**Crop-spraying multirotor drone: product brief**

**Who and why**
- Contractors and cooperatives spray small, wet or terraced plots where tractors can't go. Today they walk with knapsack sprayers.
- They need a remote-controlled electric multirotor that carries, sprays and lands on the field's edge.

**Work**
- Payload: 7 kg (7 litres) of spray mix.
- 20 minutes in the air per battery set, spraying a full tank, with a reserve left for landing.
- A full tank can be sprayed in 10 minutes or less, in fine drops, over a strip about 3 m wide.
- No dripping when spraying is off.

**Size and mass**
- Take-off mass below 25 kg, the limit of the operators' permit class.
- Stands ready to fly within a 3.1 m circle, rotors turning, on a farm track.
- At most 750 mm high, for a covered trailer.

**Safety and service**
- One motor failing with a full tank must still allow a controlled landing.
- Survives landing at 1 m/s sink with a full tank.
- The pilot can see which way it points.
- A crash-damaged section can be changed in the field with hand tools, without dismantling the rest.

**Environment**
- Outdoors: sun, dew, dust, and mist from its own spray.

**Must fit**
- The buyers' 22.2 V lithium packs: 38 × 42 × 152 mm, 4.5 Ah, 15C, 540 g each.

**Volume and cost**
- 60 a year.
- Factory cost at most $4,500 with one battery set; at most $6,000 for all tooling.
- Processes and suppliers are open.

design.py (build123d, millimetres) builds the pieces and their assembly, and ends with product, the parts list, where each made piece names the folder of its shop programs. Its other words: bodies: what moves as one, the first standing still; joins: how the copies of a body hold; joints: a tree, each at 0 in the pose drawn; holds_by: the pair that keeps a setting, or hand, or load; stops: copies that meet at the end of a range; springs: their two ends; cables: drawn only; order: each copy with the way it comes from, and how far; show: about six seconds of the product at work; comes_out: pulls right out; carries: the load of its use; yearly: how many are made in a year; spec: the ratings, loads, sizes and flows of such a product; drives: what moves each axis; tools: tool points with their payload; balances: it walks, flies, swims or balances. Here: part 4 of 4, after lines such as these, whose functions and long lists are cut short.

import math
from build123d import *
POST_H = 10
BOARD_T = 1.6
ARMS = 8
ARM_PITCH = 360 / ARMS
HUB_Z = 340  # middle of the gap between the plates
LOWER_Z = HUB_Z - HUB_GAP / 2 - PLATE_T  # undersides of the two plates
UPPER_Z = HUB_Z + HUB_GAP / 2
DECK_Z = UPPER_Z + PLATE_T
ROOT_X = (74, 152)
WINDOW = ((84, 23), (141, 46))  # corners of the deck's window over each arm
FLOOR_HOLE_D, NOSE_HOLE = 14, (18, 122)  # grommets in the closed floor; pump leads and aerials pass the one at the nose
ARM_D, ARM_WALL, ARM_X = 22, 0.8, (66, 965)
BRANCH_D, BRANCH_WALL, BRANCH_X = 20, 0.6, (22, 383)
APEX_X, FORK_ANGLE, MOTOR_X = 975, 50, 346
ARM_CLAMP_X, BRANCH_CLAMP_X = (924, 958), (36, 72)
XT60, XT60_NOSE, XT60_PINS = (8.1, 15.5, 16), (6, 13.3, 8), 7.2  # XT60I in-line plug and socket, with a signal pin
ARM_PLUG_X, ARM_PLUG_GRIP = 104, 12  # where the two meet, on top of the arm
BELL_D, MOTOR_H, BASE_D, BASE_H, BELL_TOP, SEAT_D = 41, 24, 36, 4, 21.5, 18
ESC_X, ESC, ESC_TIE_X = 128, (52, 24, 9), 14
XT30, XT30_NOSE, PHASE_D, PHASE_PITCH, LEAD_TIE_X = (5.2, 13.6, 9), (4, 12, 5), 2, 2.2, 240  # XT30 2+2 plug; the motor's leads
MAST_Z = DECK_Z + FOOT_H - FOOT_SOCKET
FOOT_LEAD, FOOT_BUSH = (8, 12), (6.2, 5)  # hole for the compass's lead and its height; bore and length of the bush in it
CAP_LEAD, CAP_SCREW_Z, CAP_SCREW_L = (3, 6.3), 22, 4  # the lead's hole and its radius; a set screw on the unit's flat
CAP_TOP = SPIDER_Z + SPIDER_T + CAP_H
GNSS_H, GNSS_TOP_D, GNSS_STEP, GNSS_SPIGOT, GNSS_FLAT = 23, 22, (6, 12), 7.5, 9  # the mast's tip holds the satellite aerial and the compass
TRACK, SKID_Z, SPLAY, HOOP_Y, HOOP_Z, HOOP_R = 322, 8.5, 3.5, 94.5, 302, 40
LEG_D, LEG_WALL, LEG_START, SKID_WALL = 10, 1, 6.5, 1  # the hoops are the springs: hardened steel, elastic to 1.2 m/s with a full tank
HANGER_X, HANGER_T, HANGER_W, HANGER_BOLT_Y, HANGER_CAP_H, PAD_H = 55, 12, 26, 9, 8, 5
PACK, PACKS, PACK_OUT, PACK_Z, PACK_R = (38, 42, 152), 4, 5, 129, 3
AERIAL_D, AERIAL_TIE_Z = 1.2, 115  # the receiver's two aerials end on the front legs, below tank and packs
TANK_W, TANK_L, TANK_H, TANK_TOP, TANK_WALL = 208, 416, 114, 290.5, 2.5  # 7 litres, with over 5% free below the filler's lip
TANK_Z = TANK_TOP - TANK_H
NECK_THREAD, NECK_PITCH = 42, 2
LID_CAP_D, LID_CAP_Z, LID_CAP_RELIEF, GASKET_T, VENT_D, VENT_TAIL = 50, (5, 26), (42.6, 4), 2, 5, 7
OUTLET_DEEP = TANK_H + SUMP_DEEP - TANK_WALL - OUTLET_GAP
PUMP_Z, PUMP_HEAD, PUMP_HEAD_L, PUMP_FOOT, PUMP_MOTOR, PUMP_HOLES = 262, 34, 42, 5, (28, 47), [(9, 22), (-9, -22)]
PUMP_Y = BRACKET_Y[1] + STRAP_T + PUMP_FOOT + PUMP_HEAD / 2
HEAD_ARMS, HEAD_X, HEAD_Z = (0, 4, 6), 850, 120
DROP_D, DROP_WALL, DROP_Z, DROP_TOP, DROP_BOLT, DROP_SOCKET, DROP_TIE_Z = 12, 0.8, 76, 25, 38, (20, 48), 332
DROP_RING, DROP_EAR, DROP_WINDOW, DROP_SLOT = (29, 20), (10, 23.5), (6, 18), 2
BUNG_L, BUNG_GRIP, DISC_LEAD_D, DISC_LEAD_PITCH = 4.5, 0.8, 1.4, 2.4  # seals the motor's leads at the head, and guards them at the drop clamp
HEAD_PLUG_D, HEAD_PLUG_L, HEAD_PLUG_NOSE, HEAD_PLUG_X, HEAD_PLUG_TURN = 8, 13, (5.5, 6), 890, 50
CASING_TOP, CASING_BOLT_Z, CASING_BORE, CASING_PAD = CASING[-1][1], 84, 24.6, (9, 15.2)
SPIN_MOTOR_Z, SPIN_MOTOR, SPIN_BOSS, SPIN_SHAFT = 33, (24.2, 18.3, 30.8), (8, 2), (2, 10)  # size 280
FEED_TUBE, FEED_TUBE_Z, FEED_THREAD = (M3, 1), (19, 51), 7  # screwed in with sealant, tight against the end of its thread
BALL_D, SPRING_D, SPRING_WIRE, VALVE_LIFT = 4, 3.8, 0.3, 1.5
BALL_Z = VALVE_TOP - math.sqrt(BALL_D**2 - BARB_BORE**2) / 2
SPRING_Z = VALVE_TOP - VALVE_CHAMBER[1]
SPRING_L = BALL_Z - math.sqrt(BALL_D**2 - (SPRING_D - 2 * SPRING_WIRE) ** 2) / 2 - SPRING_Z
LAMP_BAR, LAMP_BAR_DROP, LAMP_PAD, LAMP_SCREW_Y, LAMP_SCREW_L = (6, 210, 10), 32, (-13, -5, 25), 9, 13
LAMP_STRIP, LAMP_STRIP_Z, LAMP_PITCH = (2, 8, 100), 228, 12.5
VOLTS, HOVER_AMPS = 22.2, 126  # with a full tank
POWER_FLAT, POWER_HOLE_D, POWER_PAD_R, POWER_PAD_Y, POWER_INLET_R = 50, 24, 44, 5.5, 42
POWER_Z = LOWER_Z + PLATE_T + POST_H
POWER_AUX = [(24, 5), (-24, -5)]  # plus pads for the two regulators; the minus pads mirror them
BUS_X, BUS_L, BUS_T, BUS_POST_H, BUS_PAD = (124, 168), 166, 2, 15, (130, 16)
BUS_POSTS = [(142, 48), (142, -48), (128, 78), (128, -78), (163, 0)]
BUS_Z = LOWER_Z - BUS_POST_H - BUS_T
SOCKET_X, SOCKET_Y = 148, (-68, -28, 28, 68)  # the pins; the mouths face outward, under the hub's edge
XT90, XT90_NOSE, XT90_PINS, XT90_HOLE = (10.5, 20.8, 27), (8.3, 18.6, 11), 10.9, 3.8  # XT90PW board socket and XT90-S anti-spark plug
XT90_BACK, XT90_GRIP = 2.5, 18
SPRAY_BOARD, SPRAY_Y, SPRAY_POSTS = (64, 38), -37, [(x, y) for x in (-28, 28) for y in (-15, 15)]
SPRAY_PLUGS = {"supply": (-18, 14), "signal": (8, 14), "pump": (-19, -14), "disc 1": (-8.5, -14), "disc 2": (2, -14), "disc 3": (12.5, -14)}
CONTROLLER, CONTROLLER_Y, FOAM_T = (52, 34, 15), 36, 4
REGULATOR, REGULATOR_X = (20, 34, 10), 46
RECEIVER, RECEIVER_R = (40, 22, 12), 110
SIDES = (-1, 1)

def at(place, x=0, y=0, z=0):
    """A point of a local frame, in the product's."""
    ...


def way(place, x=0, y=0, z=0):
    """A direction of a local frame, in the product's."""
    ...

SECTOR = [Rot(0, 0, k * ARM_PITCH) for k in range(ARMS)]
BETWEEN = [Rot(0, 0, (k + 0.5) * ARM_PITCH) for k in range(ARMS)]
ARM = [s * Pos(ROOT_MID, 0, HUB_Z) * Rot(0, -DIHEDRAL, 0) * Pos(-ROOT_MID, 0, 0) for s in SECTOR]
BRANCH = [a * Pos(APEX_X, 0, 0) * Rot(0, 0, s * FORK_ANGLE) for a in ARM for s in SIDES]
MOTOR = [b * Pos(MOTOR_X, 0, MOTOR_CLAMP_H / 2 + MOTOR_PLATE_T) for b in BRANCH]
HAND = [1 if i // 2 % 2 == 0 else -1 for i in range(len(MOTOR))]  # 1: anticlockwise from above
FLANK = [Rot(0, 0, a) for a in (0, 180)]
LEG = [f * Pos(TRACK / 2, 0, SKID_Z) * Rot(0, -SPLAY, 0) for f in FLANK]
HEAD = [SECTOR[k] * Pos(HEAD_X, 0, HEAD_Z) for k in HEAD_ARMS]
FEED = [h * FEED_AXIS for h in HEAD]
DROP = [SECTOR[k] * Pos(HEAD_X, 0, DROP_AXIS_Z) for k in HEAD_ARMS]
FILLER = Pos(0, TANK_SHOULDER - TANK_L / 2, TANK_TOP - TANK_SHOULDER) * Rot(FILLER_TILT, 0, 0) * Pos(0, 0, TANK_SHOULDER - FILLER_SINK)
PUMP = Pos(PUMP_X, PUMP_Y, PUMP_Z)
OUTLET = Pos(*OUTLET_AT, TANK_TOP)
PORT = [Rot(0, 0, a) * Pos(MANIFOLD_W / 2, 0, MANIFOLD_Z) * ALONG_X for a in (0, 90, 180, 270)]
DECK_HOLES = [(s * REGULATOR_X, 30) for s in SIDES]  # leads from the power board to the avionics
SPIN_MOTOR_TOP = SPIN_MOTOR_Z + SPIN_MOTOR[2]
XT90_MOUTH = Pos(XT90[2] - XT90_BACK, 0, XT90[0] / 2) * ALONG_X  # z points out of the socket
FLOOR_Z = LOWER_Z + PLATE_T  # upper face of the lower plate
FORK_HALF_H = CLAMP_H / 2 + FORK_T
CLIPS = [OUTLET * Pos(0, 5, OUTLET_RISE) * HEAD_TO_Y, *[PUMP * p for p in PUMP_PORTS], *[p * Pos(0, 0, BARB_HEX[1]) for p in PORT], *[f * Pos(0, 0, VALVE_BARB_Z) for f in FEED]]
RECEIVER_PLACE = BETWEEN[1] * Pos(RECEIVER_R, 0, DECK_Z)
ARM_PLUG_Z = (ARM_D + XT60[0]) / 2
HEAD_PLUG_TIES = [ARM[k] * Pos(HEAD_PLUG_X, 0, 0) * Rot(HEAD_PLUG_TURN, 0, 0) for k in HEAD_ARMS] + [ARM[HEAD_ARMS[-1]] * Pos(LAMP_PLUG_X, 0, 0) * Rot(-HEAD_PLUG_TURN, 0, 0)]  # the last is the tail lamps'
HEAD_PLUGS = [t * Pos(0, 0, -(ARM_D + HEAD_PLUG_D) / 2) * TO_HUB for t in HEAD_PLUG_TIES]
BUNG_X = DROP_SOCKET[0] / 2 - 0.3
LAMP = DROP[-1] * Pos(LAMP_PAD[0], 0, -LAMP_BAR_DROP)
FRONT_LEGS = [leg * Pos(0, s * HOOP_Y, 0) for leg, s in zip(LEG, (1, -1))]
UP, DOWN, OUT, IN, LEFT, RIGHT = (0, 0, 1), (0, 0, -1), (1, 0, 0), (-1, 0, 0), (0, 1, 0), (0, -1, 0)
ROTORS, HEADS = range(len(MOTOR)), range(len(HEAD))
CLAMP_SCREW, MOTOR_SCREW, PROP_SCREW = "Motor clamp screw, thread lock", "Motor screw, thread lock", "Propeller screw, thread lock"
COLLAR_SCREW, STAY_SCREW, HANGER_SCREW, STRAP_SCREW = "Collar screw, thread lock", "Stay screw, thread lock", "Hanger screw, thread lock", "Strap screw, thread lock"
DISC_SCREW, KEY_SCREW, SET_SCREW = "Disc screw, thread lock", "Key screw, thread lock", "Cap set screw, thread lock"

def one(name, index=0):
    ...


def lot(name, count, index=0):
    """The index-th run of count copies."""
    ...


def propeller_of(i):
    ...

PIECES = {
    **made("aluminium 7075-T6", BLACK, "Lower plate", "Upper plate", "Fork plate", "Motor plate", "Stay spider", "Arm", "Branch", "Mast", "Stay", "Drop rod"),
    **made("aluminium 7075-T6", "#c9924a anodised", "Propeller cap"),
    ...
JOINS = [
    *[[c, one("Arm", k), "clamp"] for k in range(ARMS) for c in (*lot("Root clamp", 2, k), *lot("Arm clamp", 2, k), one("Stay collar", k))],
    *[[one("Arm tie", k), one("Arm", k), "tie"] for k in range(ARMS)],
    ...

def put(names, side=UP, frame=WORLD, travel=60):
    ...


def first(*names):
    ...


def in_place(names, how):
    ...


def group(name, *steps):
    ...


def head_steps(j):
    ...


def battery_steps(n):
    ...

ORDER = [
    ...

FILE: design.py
    group("manifold", first("Manifold-1"), *[put(one("Hose barb", n), UP, p, 10) for n, p in enumerate(PORT)]), put("@manifold", DOWN), put(lot("Manifold screw", 2), DOWN),
    group("pump", first("Pump bracket-1"), put(["Pump body-1", "Pump rotor-1"], LEFT), put(lot("Pump screw", 2), RIGHT, travel=15)), put("@pump", DOWN), put(lot(STRAP_SCREW, 2, 2), DOWN),
    *[step for j in HEADS for step in head_steps(j)],
    put("Lamp bar-1", IN, LAMP, 15), put(lot("Lamp screw", 2), IN, LAMP, 20), put("Lamp strip-1", OUT, LAMP, 10),
    put("Head socket-4", DOWN, HEAD_PLUG_TIES[-1], 10), in_place(["Plug tie-4"], "tied"), put("Head plug-4", UP, HEAD_PLUGS[-1], 7), in_place(lot("Aerial tie", len(FRONT_LEGS)), "tied"),
    in_place(["Pressure hose-1", *lot("Feed hose", 3)], "threaded"), in_place(lot("Hose tie", 3), "tied"), in_place(lot("Hose clip", len(CLIPS))[2:], "opened"),
    group("tank", first("Tank-1"), put("Filler neck-1", UP, FILLER, 10), put("Outlet bush-1", travel=10), put("Outlet elbow-1", travel=120)),
    *[group(f"strap {n + 1}", first(one("Tank strap", n)), put(one("Strap liner", n), travel=10)) for n in range(2)],
    put("@tank", DOWN, travel=300), *[put(f"@strap {n + 1}", DOWN, travel=320) for n in range(2)], put(lot(STRAP_SCREW, 4), DOWN, travel=20),
    in_place(["Suction hose-1"], "threaded"), in_place(lot("Hose clip", 2), "opened"),
    group("filler cap", first("Filler cap-1"), put("Cap gasket-1", DOWN, FILLER, 20), put("Vent valve-1", UP, FILLER, 15)), put("@filler cap", UP, FILLER, 20),
    *[step for n in range(2) for step in (group(f"bus {n + 1}", first(one("Bus board", n)), put(lot("Battery socket", PACKS, n), travel=10)), {"put": [f"@bus {n + 1}"], "path": [(0, 0, -25), at(FLANK[n], 120)]})],
    *[{"put": lot("Bus screw", len(BUS_POSTS), 2 + n), "path": [(0, 0, -25), at(f, 120)]} for n, f in enumerate(FLANK)],
    *[put(name, UP, MOTOR[i], 20) for i in ROTORS for name in (propeller_of(i), one("Propeller cap", i), lot(PROP_SCREW, 2, i))],
    *battery_steps(0), *battery_steps(1), *[put(lot("Battery plug", PACKS, n), OUT, f, 15) for n, f in enumerate(FLANK)],
]


def wire(d, colour, through, body="frame"):
    return {"d": d, "finish": f"{colour} rubber", "through": [[body, [round(c, 2) for c in q], [round(c, 4) for c in h]] for q, h in through]}


def curve(*points):
    """Through points; at each it heads midway between the directions of the runs before and after."""
    p = [Vector(q) for q in points]
    legs = [(b - a).normalized() for a, b in zip(p, p[1:])]
    return list(zip(p, [(u + v).normalized() for u, v in zip(legs[:1] + legs, legs + legs[-1:])]))


def lead(d, colour, *points):
    return wire(d, colour, curve(*points))


def along(frame, sense, *points):
    """Through points of a frame, heading along its x or against it."""
    return [(at(frame, *p), way(frame, sense)) for p in points]


def hook(frame, sense, x, start, end):
    """A half circle that turns back along a frame's x; start and end are (y, z)."""
    middle = x + sense * math.dist(start, end) / 2, (start[0] + end[0]) / 2, (start[1] + end[1]) / 2
    return [*along(frame, sense, (x, *start)), (at(frame, *middle), way(frame, 0, end[0] - start[0], end[1] - start[1])), *along(frame, -sense, (x, *end))]


def laid(d, colour, *corners, body="frame"):
    """A wire in straight runs, with each corner rounded at a little over three diameters."""
    p, through = [Vector(q) for q in corners], []
    legs = [(b - a).normalized() for a, b in zip(p, p[1:])]
    for corner, before, after in zip(p[1:], legs, legs[1:]):
        set_back = 3.2 * d * math.tan(math.radians(before.get_angle(after) / 2))
        through += [(corner - before * set_back, before), (corner + after * set_back, after)]
    return wire(d, colour, [(p[0], legs[0]), *through, (p[-1], legs[-1])], body)


POWER_TOP, SPRAY_TOP = POWER_Z + BOARD_T, DECK_Z + POST_H + BOARD_T

POLES_OF_PAIR = (("red", 1), ("black", -1))
ROOT_LOOP_X, PORT_X, PORT_Z = ARM_X[0] - 2, CONTROLLER[0] / 2 - 2, DECK_Z + FOAM_T + CONTROLLER[2] / 2


def controller_leads(i):
    """Plus, minus and signal from the arm's plug, in a drip loop into the arm and in a loop under the fork, to one speed controller; and its three phases."""
    a, b, s = ARM[i // 2], BRANCH[i], SIDES[i % 2]
    esc_z, esc_in, esc_out = -(BRANCH_D + ESC[2]) / 2, ESC_X - ESC[0] / 2 - XT30[2], ESC_X + ESC[0] / 2
    under, leads = -(BRANCH_D + PHASE_PITCH) / 2, []
    for d, colour, pole, (y, z), turn, across in ((2.8, "red", 1, (2, 6), 14, -4), (2.8, "black", -1, (5.5, 2), 10, 0), (1.6, "grey", 0, (6.5, -2), 6, 4)):
        pin, mouth = (pole * XT60_PINS / 2 + s * d / 2, ARM_PLUG_Z + 2 - pole**2), (pole * 5 + s * d / 2, 2 - 4 * pole**2)
        leads.append(wire(d, colour, [*along(a, -1, (ARM_PLUG_X - ARM_PLUG_GRIP, *pin)), *hook(a, -1, ROOT_LOOP_X, pin, mouth), *curve(
            at(a, ROOT_X[1] + 50, s * y, z), at(a, ARM_X[1] - 25, s * y, z), at(a, ARM_X[1], s * y, z), at(a, ARM_X[1] + turn + 1, s * 6, -4), at(a, ARM_X[1] + turn + 6, s * 7, -FORK_HALF_H - 2),
            at(b, 32, s * across, -26), at(b, 66, s * across, -21), at(b, esc_in - 8, s * across, esc_z - 1), at(b, esc_in, s * across, esc_z))]))
    for n in (-1, 0, 1):
        y = n * PHASE_PITCH
        leads.append(lead(PHASE_D, "black", at(b, esc_out, 4 * n, esc_z), at(b, esc_out + 30, y, under), at(b, esc_out + 50, y, under), at(b, LEAD_TIE_X + 11, y, under), at(b, MOTOR_X - 75, 3 + y, under),
                          at(b, MOTOR_X - 45, 21, y - 8), at(b, MOTOR_X - 22, 25, y + 4),
                          at(b, MOTOR_X - 8 + 2.5 * n, 26, 14), at(MOTOR[i], 2.5 * n, BASE_D / 2, BASE_H / 2)))
    return leads


def socket_leads(k):
    """An arm's 12 AWG pair from the power board, round the inner clamp to its socket; and its throttle lead, over the deck from the flight controller."""
    sector, a, back, side = SECTOR[k], ARM[k], ARM_PLUG_X + XT60[2], 1 if k < 3 or k == 7 else -1
    corners = ((POWER_PAD_R, POWER_PAD_Y, POWER_TOP), (POWER_PAD_R, POWER_PAD_Y, POWER_TOP + 14), (64, 22, POWER_TOP + 14), (90, 24, HUB_Z - 4), (back + 15, 32, HUB_Z - 2))
    pair = [laid(4, colour, *[at(sector, x, s * y, z) for x, y, z in corners], *[at(a, x, s * XT60_PINS / 2, ARM_PLUG_Z) for x in (back + 15, back)]) for colour, s in POLES_OF_PAIR]
    start, end, y = (2 if side > 0 else 6), 2 * (k - ARMS * (k == 7)), CONTROLLER_Y - 3 + 2 * (k % 4)  # in sixteenths of a turn
    ring = [at(Rot(0, 0, n * ARM_PITCH / 2), 68, 0, DECK_Z + 7) for n in range(start, end, 1 if end > start else -1)[1:]]
    signal = curve((side * PORT_X, y, PORT_Z - 2), (side * (PORT_X + 9), y, PORT_Z - 2), (side * 46, y + 8 * (end == start + 2 * side), PORT_Z - 3), *ring, at(a, 88, 0, 29), at(a, ARM_PLUG_X, 0, 29))
    return [*pair, wire(1.6, "grey", [*signal, *hook(a, 1, back + 4, (0, 29), (0, ARM_PLUG_Z + 2)), *along(a, -1, (back, 0, ARM_PLUG_Z + 2))])]


def pack_leads(n):
    """A pack's 12 AWG pair, in a loop from its outer face into its plug."""
    flank, y0, y1 = FLANK[n // PACKS], (n % PACKS - (PACKS - 1) / 2) * PACK[1], SOCKET_Y[n % PACKS]
    (x0, _, z0), (x1, _, z1) = at(LEG[0], PACK_OUT, 0, PACK_Z + PACK[2] - 8), at(Pos(SOCKET_X, 0, BUS_Z + BUS_T) * XT90_MOUTH, z=XT90_GRIP)
    corners = ((x0, y0, z0), (x1 + 14, y1, z0), (x1 + 14, y1, z1), (x1, y1, z1))
    return [laid(4, colour, *[at(flank, x, y - s * XT90_PINS / 2, z) for x, y, z in corners]) for colour, s in POLES_OF_PAIR]


def bus_leads(flank):
    """The 8 AWG pair from a bus board, up through the floor's grommets, to the power board."""
    inlet, high = at(BETWEEN[0], POWER_INLET_R)[:2], POWER_TOP + 20
    corners = ((*BUS_PAD, BUS_Z + BUS_T), (*BUS_PAD, HUB_Z + 3), (ROOT_X[0], 28, high), (*inlet, high), (*inlet, POWER_TOP))
    return [laid(6, colour, *[at(flank, x, s * y, z) for x, y, z in corners]) for colour, s in POLES_OF_PAIR]


def spray_plug(name, shift=0):
    x, y = SPRAY_PLUGS[name]
    return x + shift, y + SPRAY_Y, SPRAY_TOP


def through_arm(a, notch, y, z, s):
    """A thin lead from the deck, through the inner clamp's notch and the arm, to under the fork."""
    return [*hook(a, 1, WINDOW[0][0] + 2, (notch, 32), (notch, 20)), *hook(a, -1, ROOT_LOOP_X, (notch, 20), (s * y, 6)), *curve(
        at(a, ROOT_X[1] + 50, s * y, z), at(a, ARM_X[1] - 25, s * y, z), at(a, ARM_X[1], s * y, z), at(a, ARM_X[1] + 10, 5 * s, -8), at(a, ARM_X[1] + 8, 6 * s, -20), at(a, ARM_X[1] - 6, 5 * s, -23))]


def disc_leads(j):
    """From the spray board along the arm to the head's socket; and from its plug through both bungs to the motor's terminals."""
    a, plug, drop, head, leads = ARM[HEAD_ARMS[j]], HEAD_PLUGS[j], DROP[j], HEAD[j], []
    for colour, s in POLES_OF_PAIR:
        (x, y, z), apart = spray_plug(f"disc {j + 1}", 1.25 * s), s * DISC_LEAD_PITCH / 2
        deck = {0: [(x + 14, y - 10, z + 9), (48, -50, z + 6), (62, -20, z + 2), at(a, 70, 8 * s, 34)], 4: [(x - 14, y - 10, z + 9), (-48, -50, z + 6), (-62, -20, z + 2), at(a, 70, 8 * s, 34)], 6: [(x - 2, y - 14, z + 9)]}[HEAD_ARMS[j]]
        leads.append(wire(DISC_LEAD_D, colour, [*curve((x, y, z), (x, y - 3, z + 9), *deck, at(a, WINDOW[0][0] + 2, 8 * s, 32))[:-1], *through_arm(a, 8 * s, 1.5, 1.5, s), *along(a, -1, (ARM_CLAMP_X[0] + 3, 7 + s, -21)),
                                                (at(plug, 0, apart, -HEAD_PLUG_L), way(plug, z=1))]))
        leads.append(wire(DISC_LEAD_D, colour, [(at(plug, 0, apart, HEAD_PLUG_L), way(plug, z=1)), *along(drop, -1, (BUNG_X + 0.5, apart, -DROP_WINDOW[1]), (BUNG_X - BUNG_L, apart, -DROP_WINDOW[1])),
                                                *[(q, DOWN) for q in (at(drop, 0, apart, -DROP_TOP + 1), at(drop, 3.3 * s, 0, -DROP_BOLT), at(head, 3.3 * s, 0, CASING_BOLT_Z), at(head, apart, 0, DROP_Z), at(head, apart, 0, DROP_Z - BUNG_L))],
                                                *along(head, s, (7.6 * s, 0, SPIN_MOTOR_TOP + 2))]))
    return leads


def lamp_leads():
    """From the spray regulator along the tail arm to the lamps' socket; from its plug back to the lamp bar, and on to the strip."""
    a, drop, tie, deep, leads = ARM[HEAD_ARMS[-1]], DROP[-1], HEAD_PLUG_TIES[-1], (ARM_D + HEAD_PLUG_D) / 2, []
    bar_x, strip_x, z = LAMP_PAD[0] - LAMP_BAR[0] / 2, DROP_D / 2 + 0.8, DECK_Z + REGULATOR[2] / 2
    for colour, s in POLES_OF_PAIR:
        x, y, apart = s - REGULATOR_X - 6, -REGULATOR[1] / 2, s * DISC_LEAD_PITCH / 2
        leads.append(wire(1.2, colour, [*curve((x, y, z), (x, y - 20, z), (-30, -64 + s, z + 5), at(a, 72, 5.5 * s, 33), at(a, WINDOW[0][0] + 2, 5.5 * s, 32))[:-1], *through_arm(a, 5.5 * s, 4, -1, s), *curve(
            at(a, ARM_CLAMP_X[0] + 3, s - 7, -22), at(a, HEAD_PLUG_X, s - 9, -16), at(drop, 10, s - 16, -17), at(tie, HEAD_PLUG_L, apart, -deep))[:-1], *along(tie, -1, (HEAD_PLUG_L, apart, -deep))]))
        leads.append(wire(1.2, colour, [*along(tie, -1, (-HEAD_PLUG_L, apart, -deep)), *hook(tie, -1, -HEAD_PLUG_L - 4, (apart, -deep), (apart, -deep - 20)),
                                        *along(drop, 1, (LAMP_PAD[0] - LAMP_BAR[0], s - 27, -LAMP_BAR_DROP))]))
        leads.append(lead(1.2, colour, at(drop, bar_x, 16 + s, -LAMP_BAR[2] / 2 - LAMP_BAR_DROP), at(drop, bar_x + 3, 15 + s, -45), at(drop, 0, 11 + s, -50), at(drop, strip_x, 3 + s, -54), at(HEAD[-1], strip_x, s, LAMP_STRIP_Z + LAMP_STRIP[2] - HEAD_Z)))
    return leads


def aerials():
    """Two coaxial leads from the receiver, through the floor and down the front legs; their tips stand clear."""
    leads, out = [], (LEG_D + AERIAL_D) / 2 + 0.1
    for leg, s in zip(FRONT_LEGS, (1, -1)):
        x, y = NOSE_HOLE[0] + s, NOSE_HOLE[1] - 2
        leads.append(laid(AERIAL_D, "black", at(RECEIVER_PLACE, RECEIVER[0] / 2, 6 + s, 6), at(RECEIVER_PLACE, RECEIVER[0] / 2 + 7, 6 + s, 6), (x + 8, y + 9, DECK_Z + 5), (x, y, HUB_Z + 8), (x, y, HOOP_Z + 4),
                          (s * (HANGER_X + 15), HOOP_Y + 17, HOOP_Z + 3), (s * 125, HOOP_Y + 7, HOOP_Z - 3), at(leg, 2.5, 6.5 * s, 262), at(leg, 7, 2 * s, 246), at(leg, out, 0, 238), at(leg, out, 0, AERIAL_TIE_Z - 10), at(leg, 35, 10 * s, AERIAL_TIE_Z - 37)))
    return leads


def pump_leads():
    leads, end = [], at(PUMP, PUMP_HEAD_L / 2 + PUMP_MOTOR[1])[0]
    for colour, s in POLES_OF_PAIR:
        (x, y, z), hole = spray_plug("pump", 1.25 * s), (NOSE_HOLE[0] + s, NOSE_HOLE[1] + 1)
        leads.append(lead(1.6, colour, (x, y, z), (x - 4, y - 4, z + 9), (-52, -40, z + 8), (-66, 0, z + 6), (-50, 60, z + 2), (-8, 84, z), (14 + s, 110, DECK_Z + 4), (*hole, HUB_Z), (*hole, FLOOR_Z + 4), (*hole, LOWER_Z - 4),
                          (hole[0] + 3, hole[1] + 12, LOWER_Z - 12), (36, 188, LOWER_Z - 12 + s), (end + 6, 211, PUMP_Z + 30), (end + 12, PUMP_Y, PUMP_Z + 10 + 5 * s), (end, PUMP_Y, PUMP_Z + 6 * s)))
    return leads


def avionics_leads():
    z = DECK_Z + REGULATOR[2] / 2
    end, hole_y, below, above, leads = REGULATOR[1] / 2, DECK_HOLES[0][1], UPPER_Z - 6, SPRAY_TOP + 13, []
    for colour, s in POLES_OF_PAIR:
        for x, y in POWER_AUX:  # up through the grommets to the two regulators
            up = math.copysign(REGULATOR_X, x) + 2 * s
            leads.append(laid(1.6, colour, (x, s * y, POWER_TOP), (x, s * y, below + s), (x * 1.2, hole_y - 2, below + s), (up, hole_y - 2, below + s), (up, hole_y - 2, z), (up, end, z)))
        x, y, top = spray_plug("supply", 1.25 * s)
        left, right = 2 * s - REGULATOR_X, 2 * s + REGULATOR_X
        leads.append(laid(1.6, colour, (left, -end, z), (left, -end - 9 + s, z), (left, -end - 9 + s, above), (x, y + s, above), (x, y, top)))
        leads.append(laid(1.6, colour, (right, -end, z), (right, -end - 7, z), (right, -end - 7, z + 11), (right, CONTROLLER_Y + 5 + s, z + 11), (PORT_X, CONTROLLER_Y + 5 + s, PORT_Z + 2)))
    x, y, top = spray_plug("signal")
    foot_z = DECK_Z + FOOT_LEAD[1] - 1.5
    return [*leads,
            laid(2.5, "grey", (-CAP_LEAD[1], 0, CAP_TOP - GNSS_SPIGOT), (-CAP_LEAD[1], 0, MAST_Z + 25), (-4.5, 0, MAST_Z + 10), (-4.5, 0, foot_z), (-33, 0, foot_z), (-33, CONTROLLER_Y - 9, PORT_Z), (-PORT_X, CONTROLLER_Y - 9, PORT_Z)),
            laid(2.2, "grey", (PORT_X, CONTROLLER_Y - 8, PORT_Z), (33, CONTROLLER_Y - 8, PORT_Z), (30, -10, above), (x, y, above), (x, y, top)),
            laid(2.2, "grey", (PORT_X, CONTROLLER_Y + 11, PORT_Z), (34, CONTROLLER_Y + 11, PORT_Z), at(RECEIVER_PLACE, -RECEIVER[0] / 2 - 12, 0, RECEIVER[2] / 2), at(RECEIVER_PLACE, -RECEIVER[0] / 2, 0, RECEIVER[2] / 2))]


# Rails
#   22.2 V, 126 A hovering and 340 A at full thrust: eight 4.5 Ah packs (12 AWG, anti-spark XT90-S) -> a 50 A fuse each on the two bus boards -> two 8 AWG pairs -> power board
#   5 V, 3 A: 3 A fuse on the power board -> avionics regulator -> flight controller -> receiver and satellite unit; the flight controller watches the battery's voltage, and lands with a fifth left
#   12 V, 3 A: 3 A fuse on the power board -> spray regulator -> spray board, behind its fuse, and the two tail lamps (0.2 A), whose pair unplugs at the regulator and on the arm
# Loads
#   each arm: 50 A fuse on the power board -> 12 AWG pair -> keyed XT60I plug under the lid; 42 A at peak
#   each rotor: the arm's plug -> 16 AWG pair and signal lead in the arm -> keyed plug -> its 30 A speed controller -> three phase leads; 21 A at peak, no encoder or brake
#   signals: flight controller -> one lead to each arm's socket; flight controller -> three-core lead -> spray board; satellite unit -> six-core lead in the mast -> flight controller
#   pump (1 A) and the three discs (0.2 A each): one MOSFET of the spray board for the pump and one for the discs, by pairs of 22 AWG, with a sealed plug at each head
#   the gyroscopes, accelerometers and barometer are in the flight controller, the compass on the mast; the stop is the radio's motor cut, the isolator the battery plugs
CABLES = [
    *[c for i in ROTORS for c in controller_leads(i)], *[c for k in range(ARMS) for c in socket_leads(k)], *[c for n in range(2 * PACKS) for c in pack_leads(n)], *[c for f in FLANK for c in bus_leads(f)],
    *[c for j in HEADS for c in disc_leads(j)], *pump_leads(), *lamp_leads(), *avionics_leads(), *aerials(),
    laid(4, "#9cc4f5", *[at(FILLER, x, y, LID_CAP_Z[1] + z) for x, y, z in ((0, 0, 2), (0, 0, 17), (12, -24, 17), (16, -50, -26))], body="filler cap"),  # the vent's tube keeps dirt out
]

SPIN = {f"rotor {i + 1}": HAND[i] * 1800 for i in ROTORS}
SPRAY = {**{f"disc {j + 1}": 1440 for j in HEADS}, "pump": 1440}

product = {
    "name": "Crop-spraying multirotor drone, 16 rotors",
    "yearly": 60,
    "pieces": PIECES,
    "bodies": {
        "frame": ["Lower plate-1"],
        **{f"rotor {i + 1}": [one("Motor bell", i), propeller_of(i), one("Propeller cap", i), *lot(PROP_SCREW, 2, i)] for i in ROTORS},
        **{f"disc {j + 1}": [one("Disc armature", j), one("Disc spindle", j), one("Spray disc", j), one(DISC_SCREW, j)] for j in HEADS},
        **{f"valve ball {j + 1}": [one("Valve ball", j)] for j in HEADS},
        "pump rotor": ["Pump rotor-1"],
        "filler cap": ["Filler cap-1", "Cap gasket-1", "Vent valve-1"],
    },
    "joins": JOINS,
    "joints": [
        *[{"name": f"rotor {i + 1}", "type": "hinge", "on": "frame", "moves": f"rotor {i + 1}", "at": at(MOTOR[i]), "axis": way(MOTOR[i], z=1)} for i in ROTORS],
        *[{"name": f"disc {j + 1}", "type": "hinge", "on": "frame", "moves": f"disc {j + 1}", "at": at(HEAD[j], z=SPIN_MOTOR_Z), "axis": UP} for j in HEADS],
        # The liquid lifts a ball at 0.45 bar, and by some tenths only; its range ends at no stop but the spring
        *[{"name": f"valve {j + 1}", "type": "slide", "on": "frame", "moves": f"valve ball {j + 1}", "at": at(FEED[j], z=BALL_Z), "axis": way(FEED[j], z=-1), "range": [0, VALVE_LIFT], "holds_by": "load"} for j in HEADS],
        {"name": "pump", "type": "hinge", "on": "frame", "moves": "pump rotor", "at": at(PUMP, PUMP_HEAD_L), "axis": OUT},
        {"name": "filler cap", "type": "screw", "on": "frame", "moves": "filler cap", "at": at(FILLER), "axis": way(FILLER, z=1), "pitch": NECK_PITCH, "range": [0, 2700], "comes_out": True},
    ],
    "stops": [{"joint": f"valve {j + 1}", "at": 0, "between": [one("Valve ball", j), one("Valve cap", j)]} for j in HEADS],
    "springs": [{"copy": one("Valve spring", j), "from": ["frame", at(FEED[j], z=SPRING_Z)], "to": [f"valve ball {j + 1}", at(FEED[j], z=SPRING_Z + SPRING_L)]} for j in HEADS],
    "drives": [
        *[{"joint": f"rotor {i + 1}", "by": [one("Motor stator", i), one("Motor bell", i)], "rated": 0.28, "peak": 0.42, "speed": 8300 * 6} for i in ROTORS],
        *[{"joint": f"disc {j + 1}", "by": [one("Disc motor", j), one("Disc armature", j)], "rated": 0.0022, "peak": 0.013, "speed": 4000 * 6} for j in HEADS],
        {"joint": "pump", "by": ["Pump body-1", "Pump rotor-1"], "rated": 0.016, "peak": 0.06, "speed": 3600 * 6},
    ],
    "tools": [{"on": "Tank-1", "at": [0, 0, TANK_Z + TANK_WALL], "payload_kg": 7}],
    "balances": True,  # it flies
    "cables": CABLES,
    "order": ORDER,
    "show": [
        {"move": {name: turns / 5 for name, turns in SPIN.items()}, "seconds": 1.5},
        {"move": {**SPIN, **SPRAY, **{f"valve {j + 1}": VALVE_LIFT for j in HEADS}}, "seconds": 2, "steady": True},
        {"move": {**{name: 2 * turns for name, turns in {**SPIN, **SPRAY}.items()}, **{f"valve {j + 1}": 0 for j in HEADS}}, "seconds": 2.5, "steady": True},
    ],
    "carries": [{"on": ["Tank-1"], "newtons": 70}],
    "spec": {
        "grams": 12600,
        "size": [None, None, 646], "volts": VOLTS, "watts": 2100, "run_hours": 0.33, "use": "outdoor", "rpm": 6000,  # watts: the mean of a sortie, as the tank empties
        "flows": [
            {"of": "water", "bar": 0.1, "in": at(OUTLET, z=5 - OUTLET_DEEP), "out": at(PUMP), "bore": 2},
            {"of": "water", "bar": 1.5, "in": at(PUMP), "out": at(FEED[2], z=FEED_TUBE_Z[0] + 1), "open": {"valve 3": VALVE_LIFT}, "shut": {"valve 3": 0}, "bore": 0.8},
        ],
    },
}
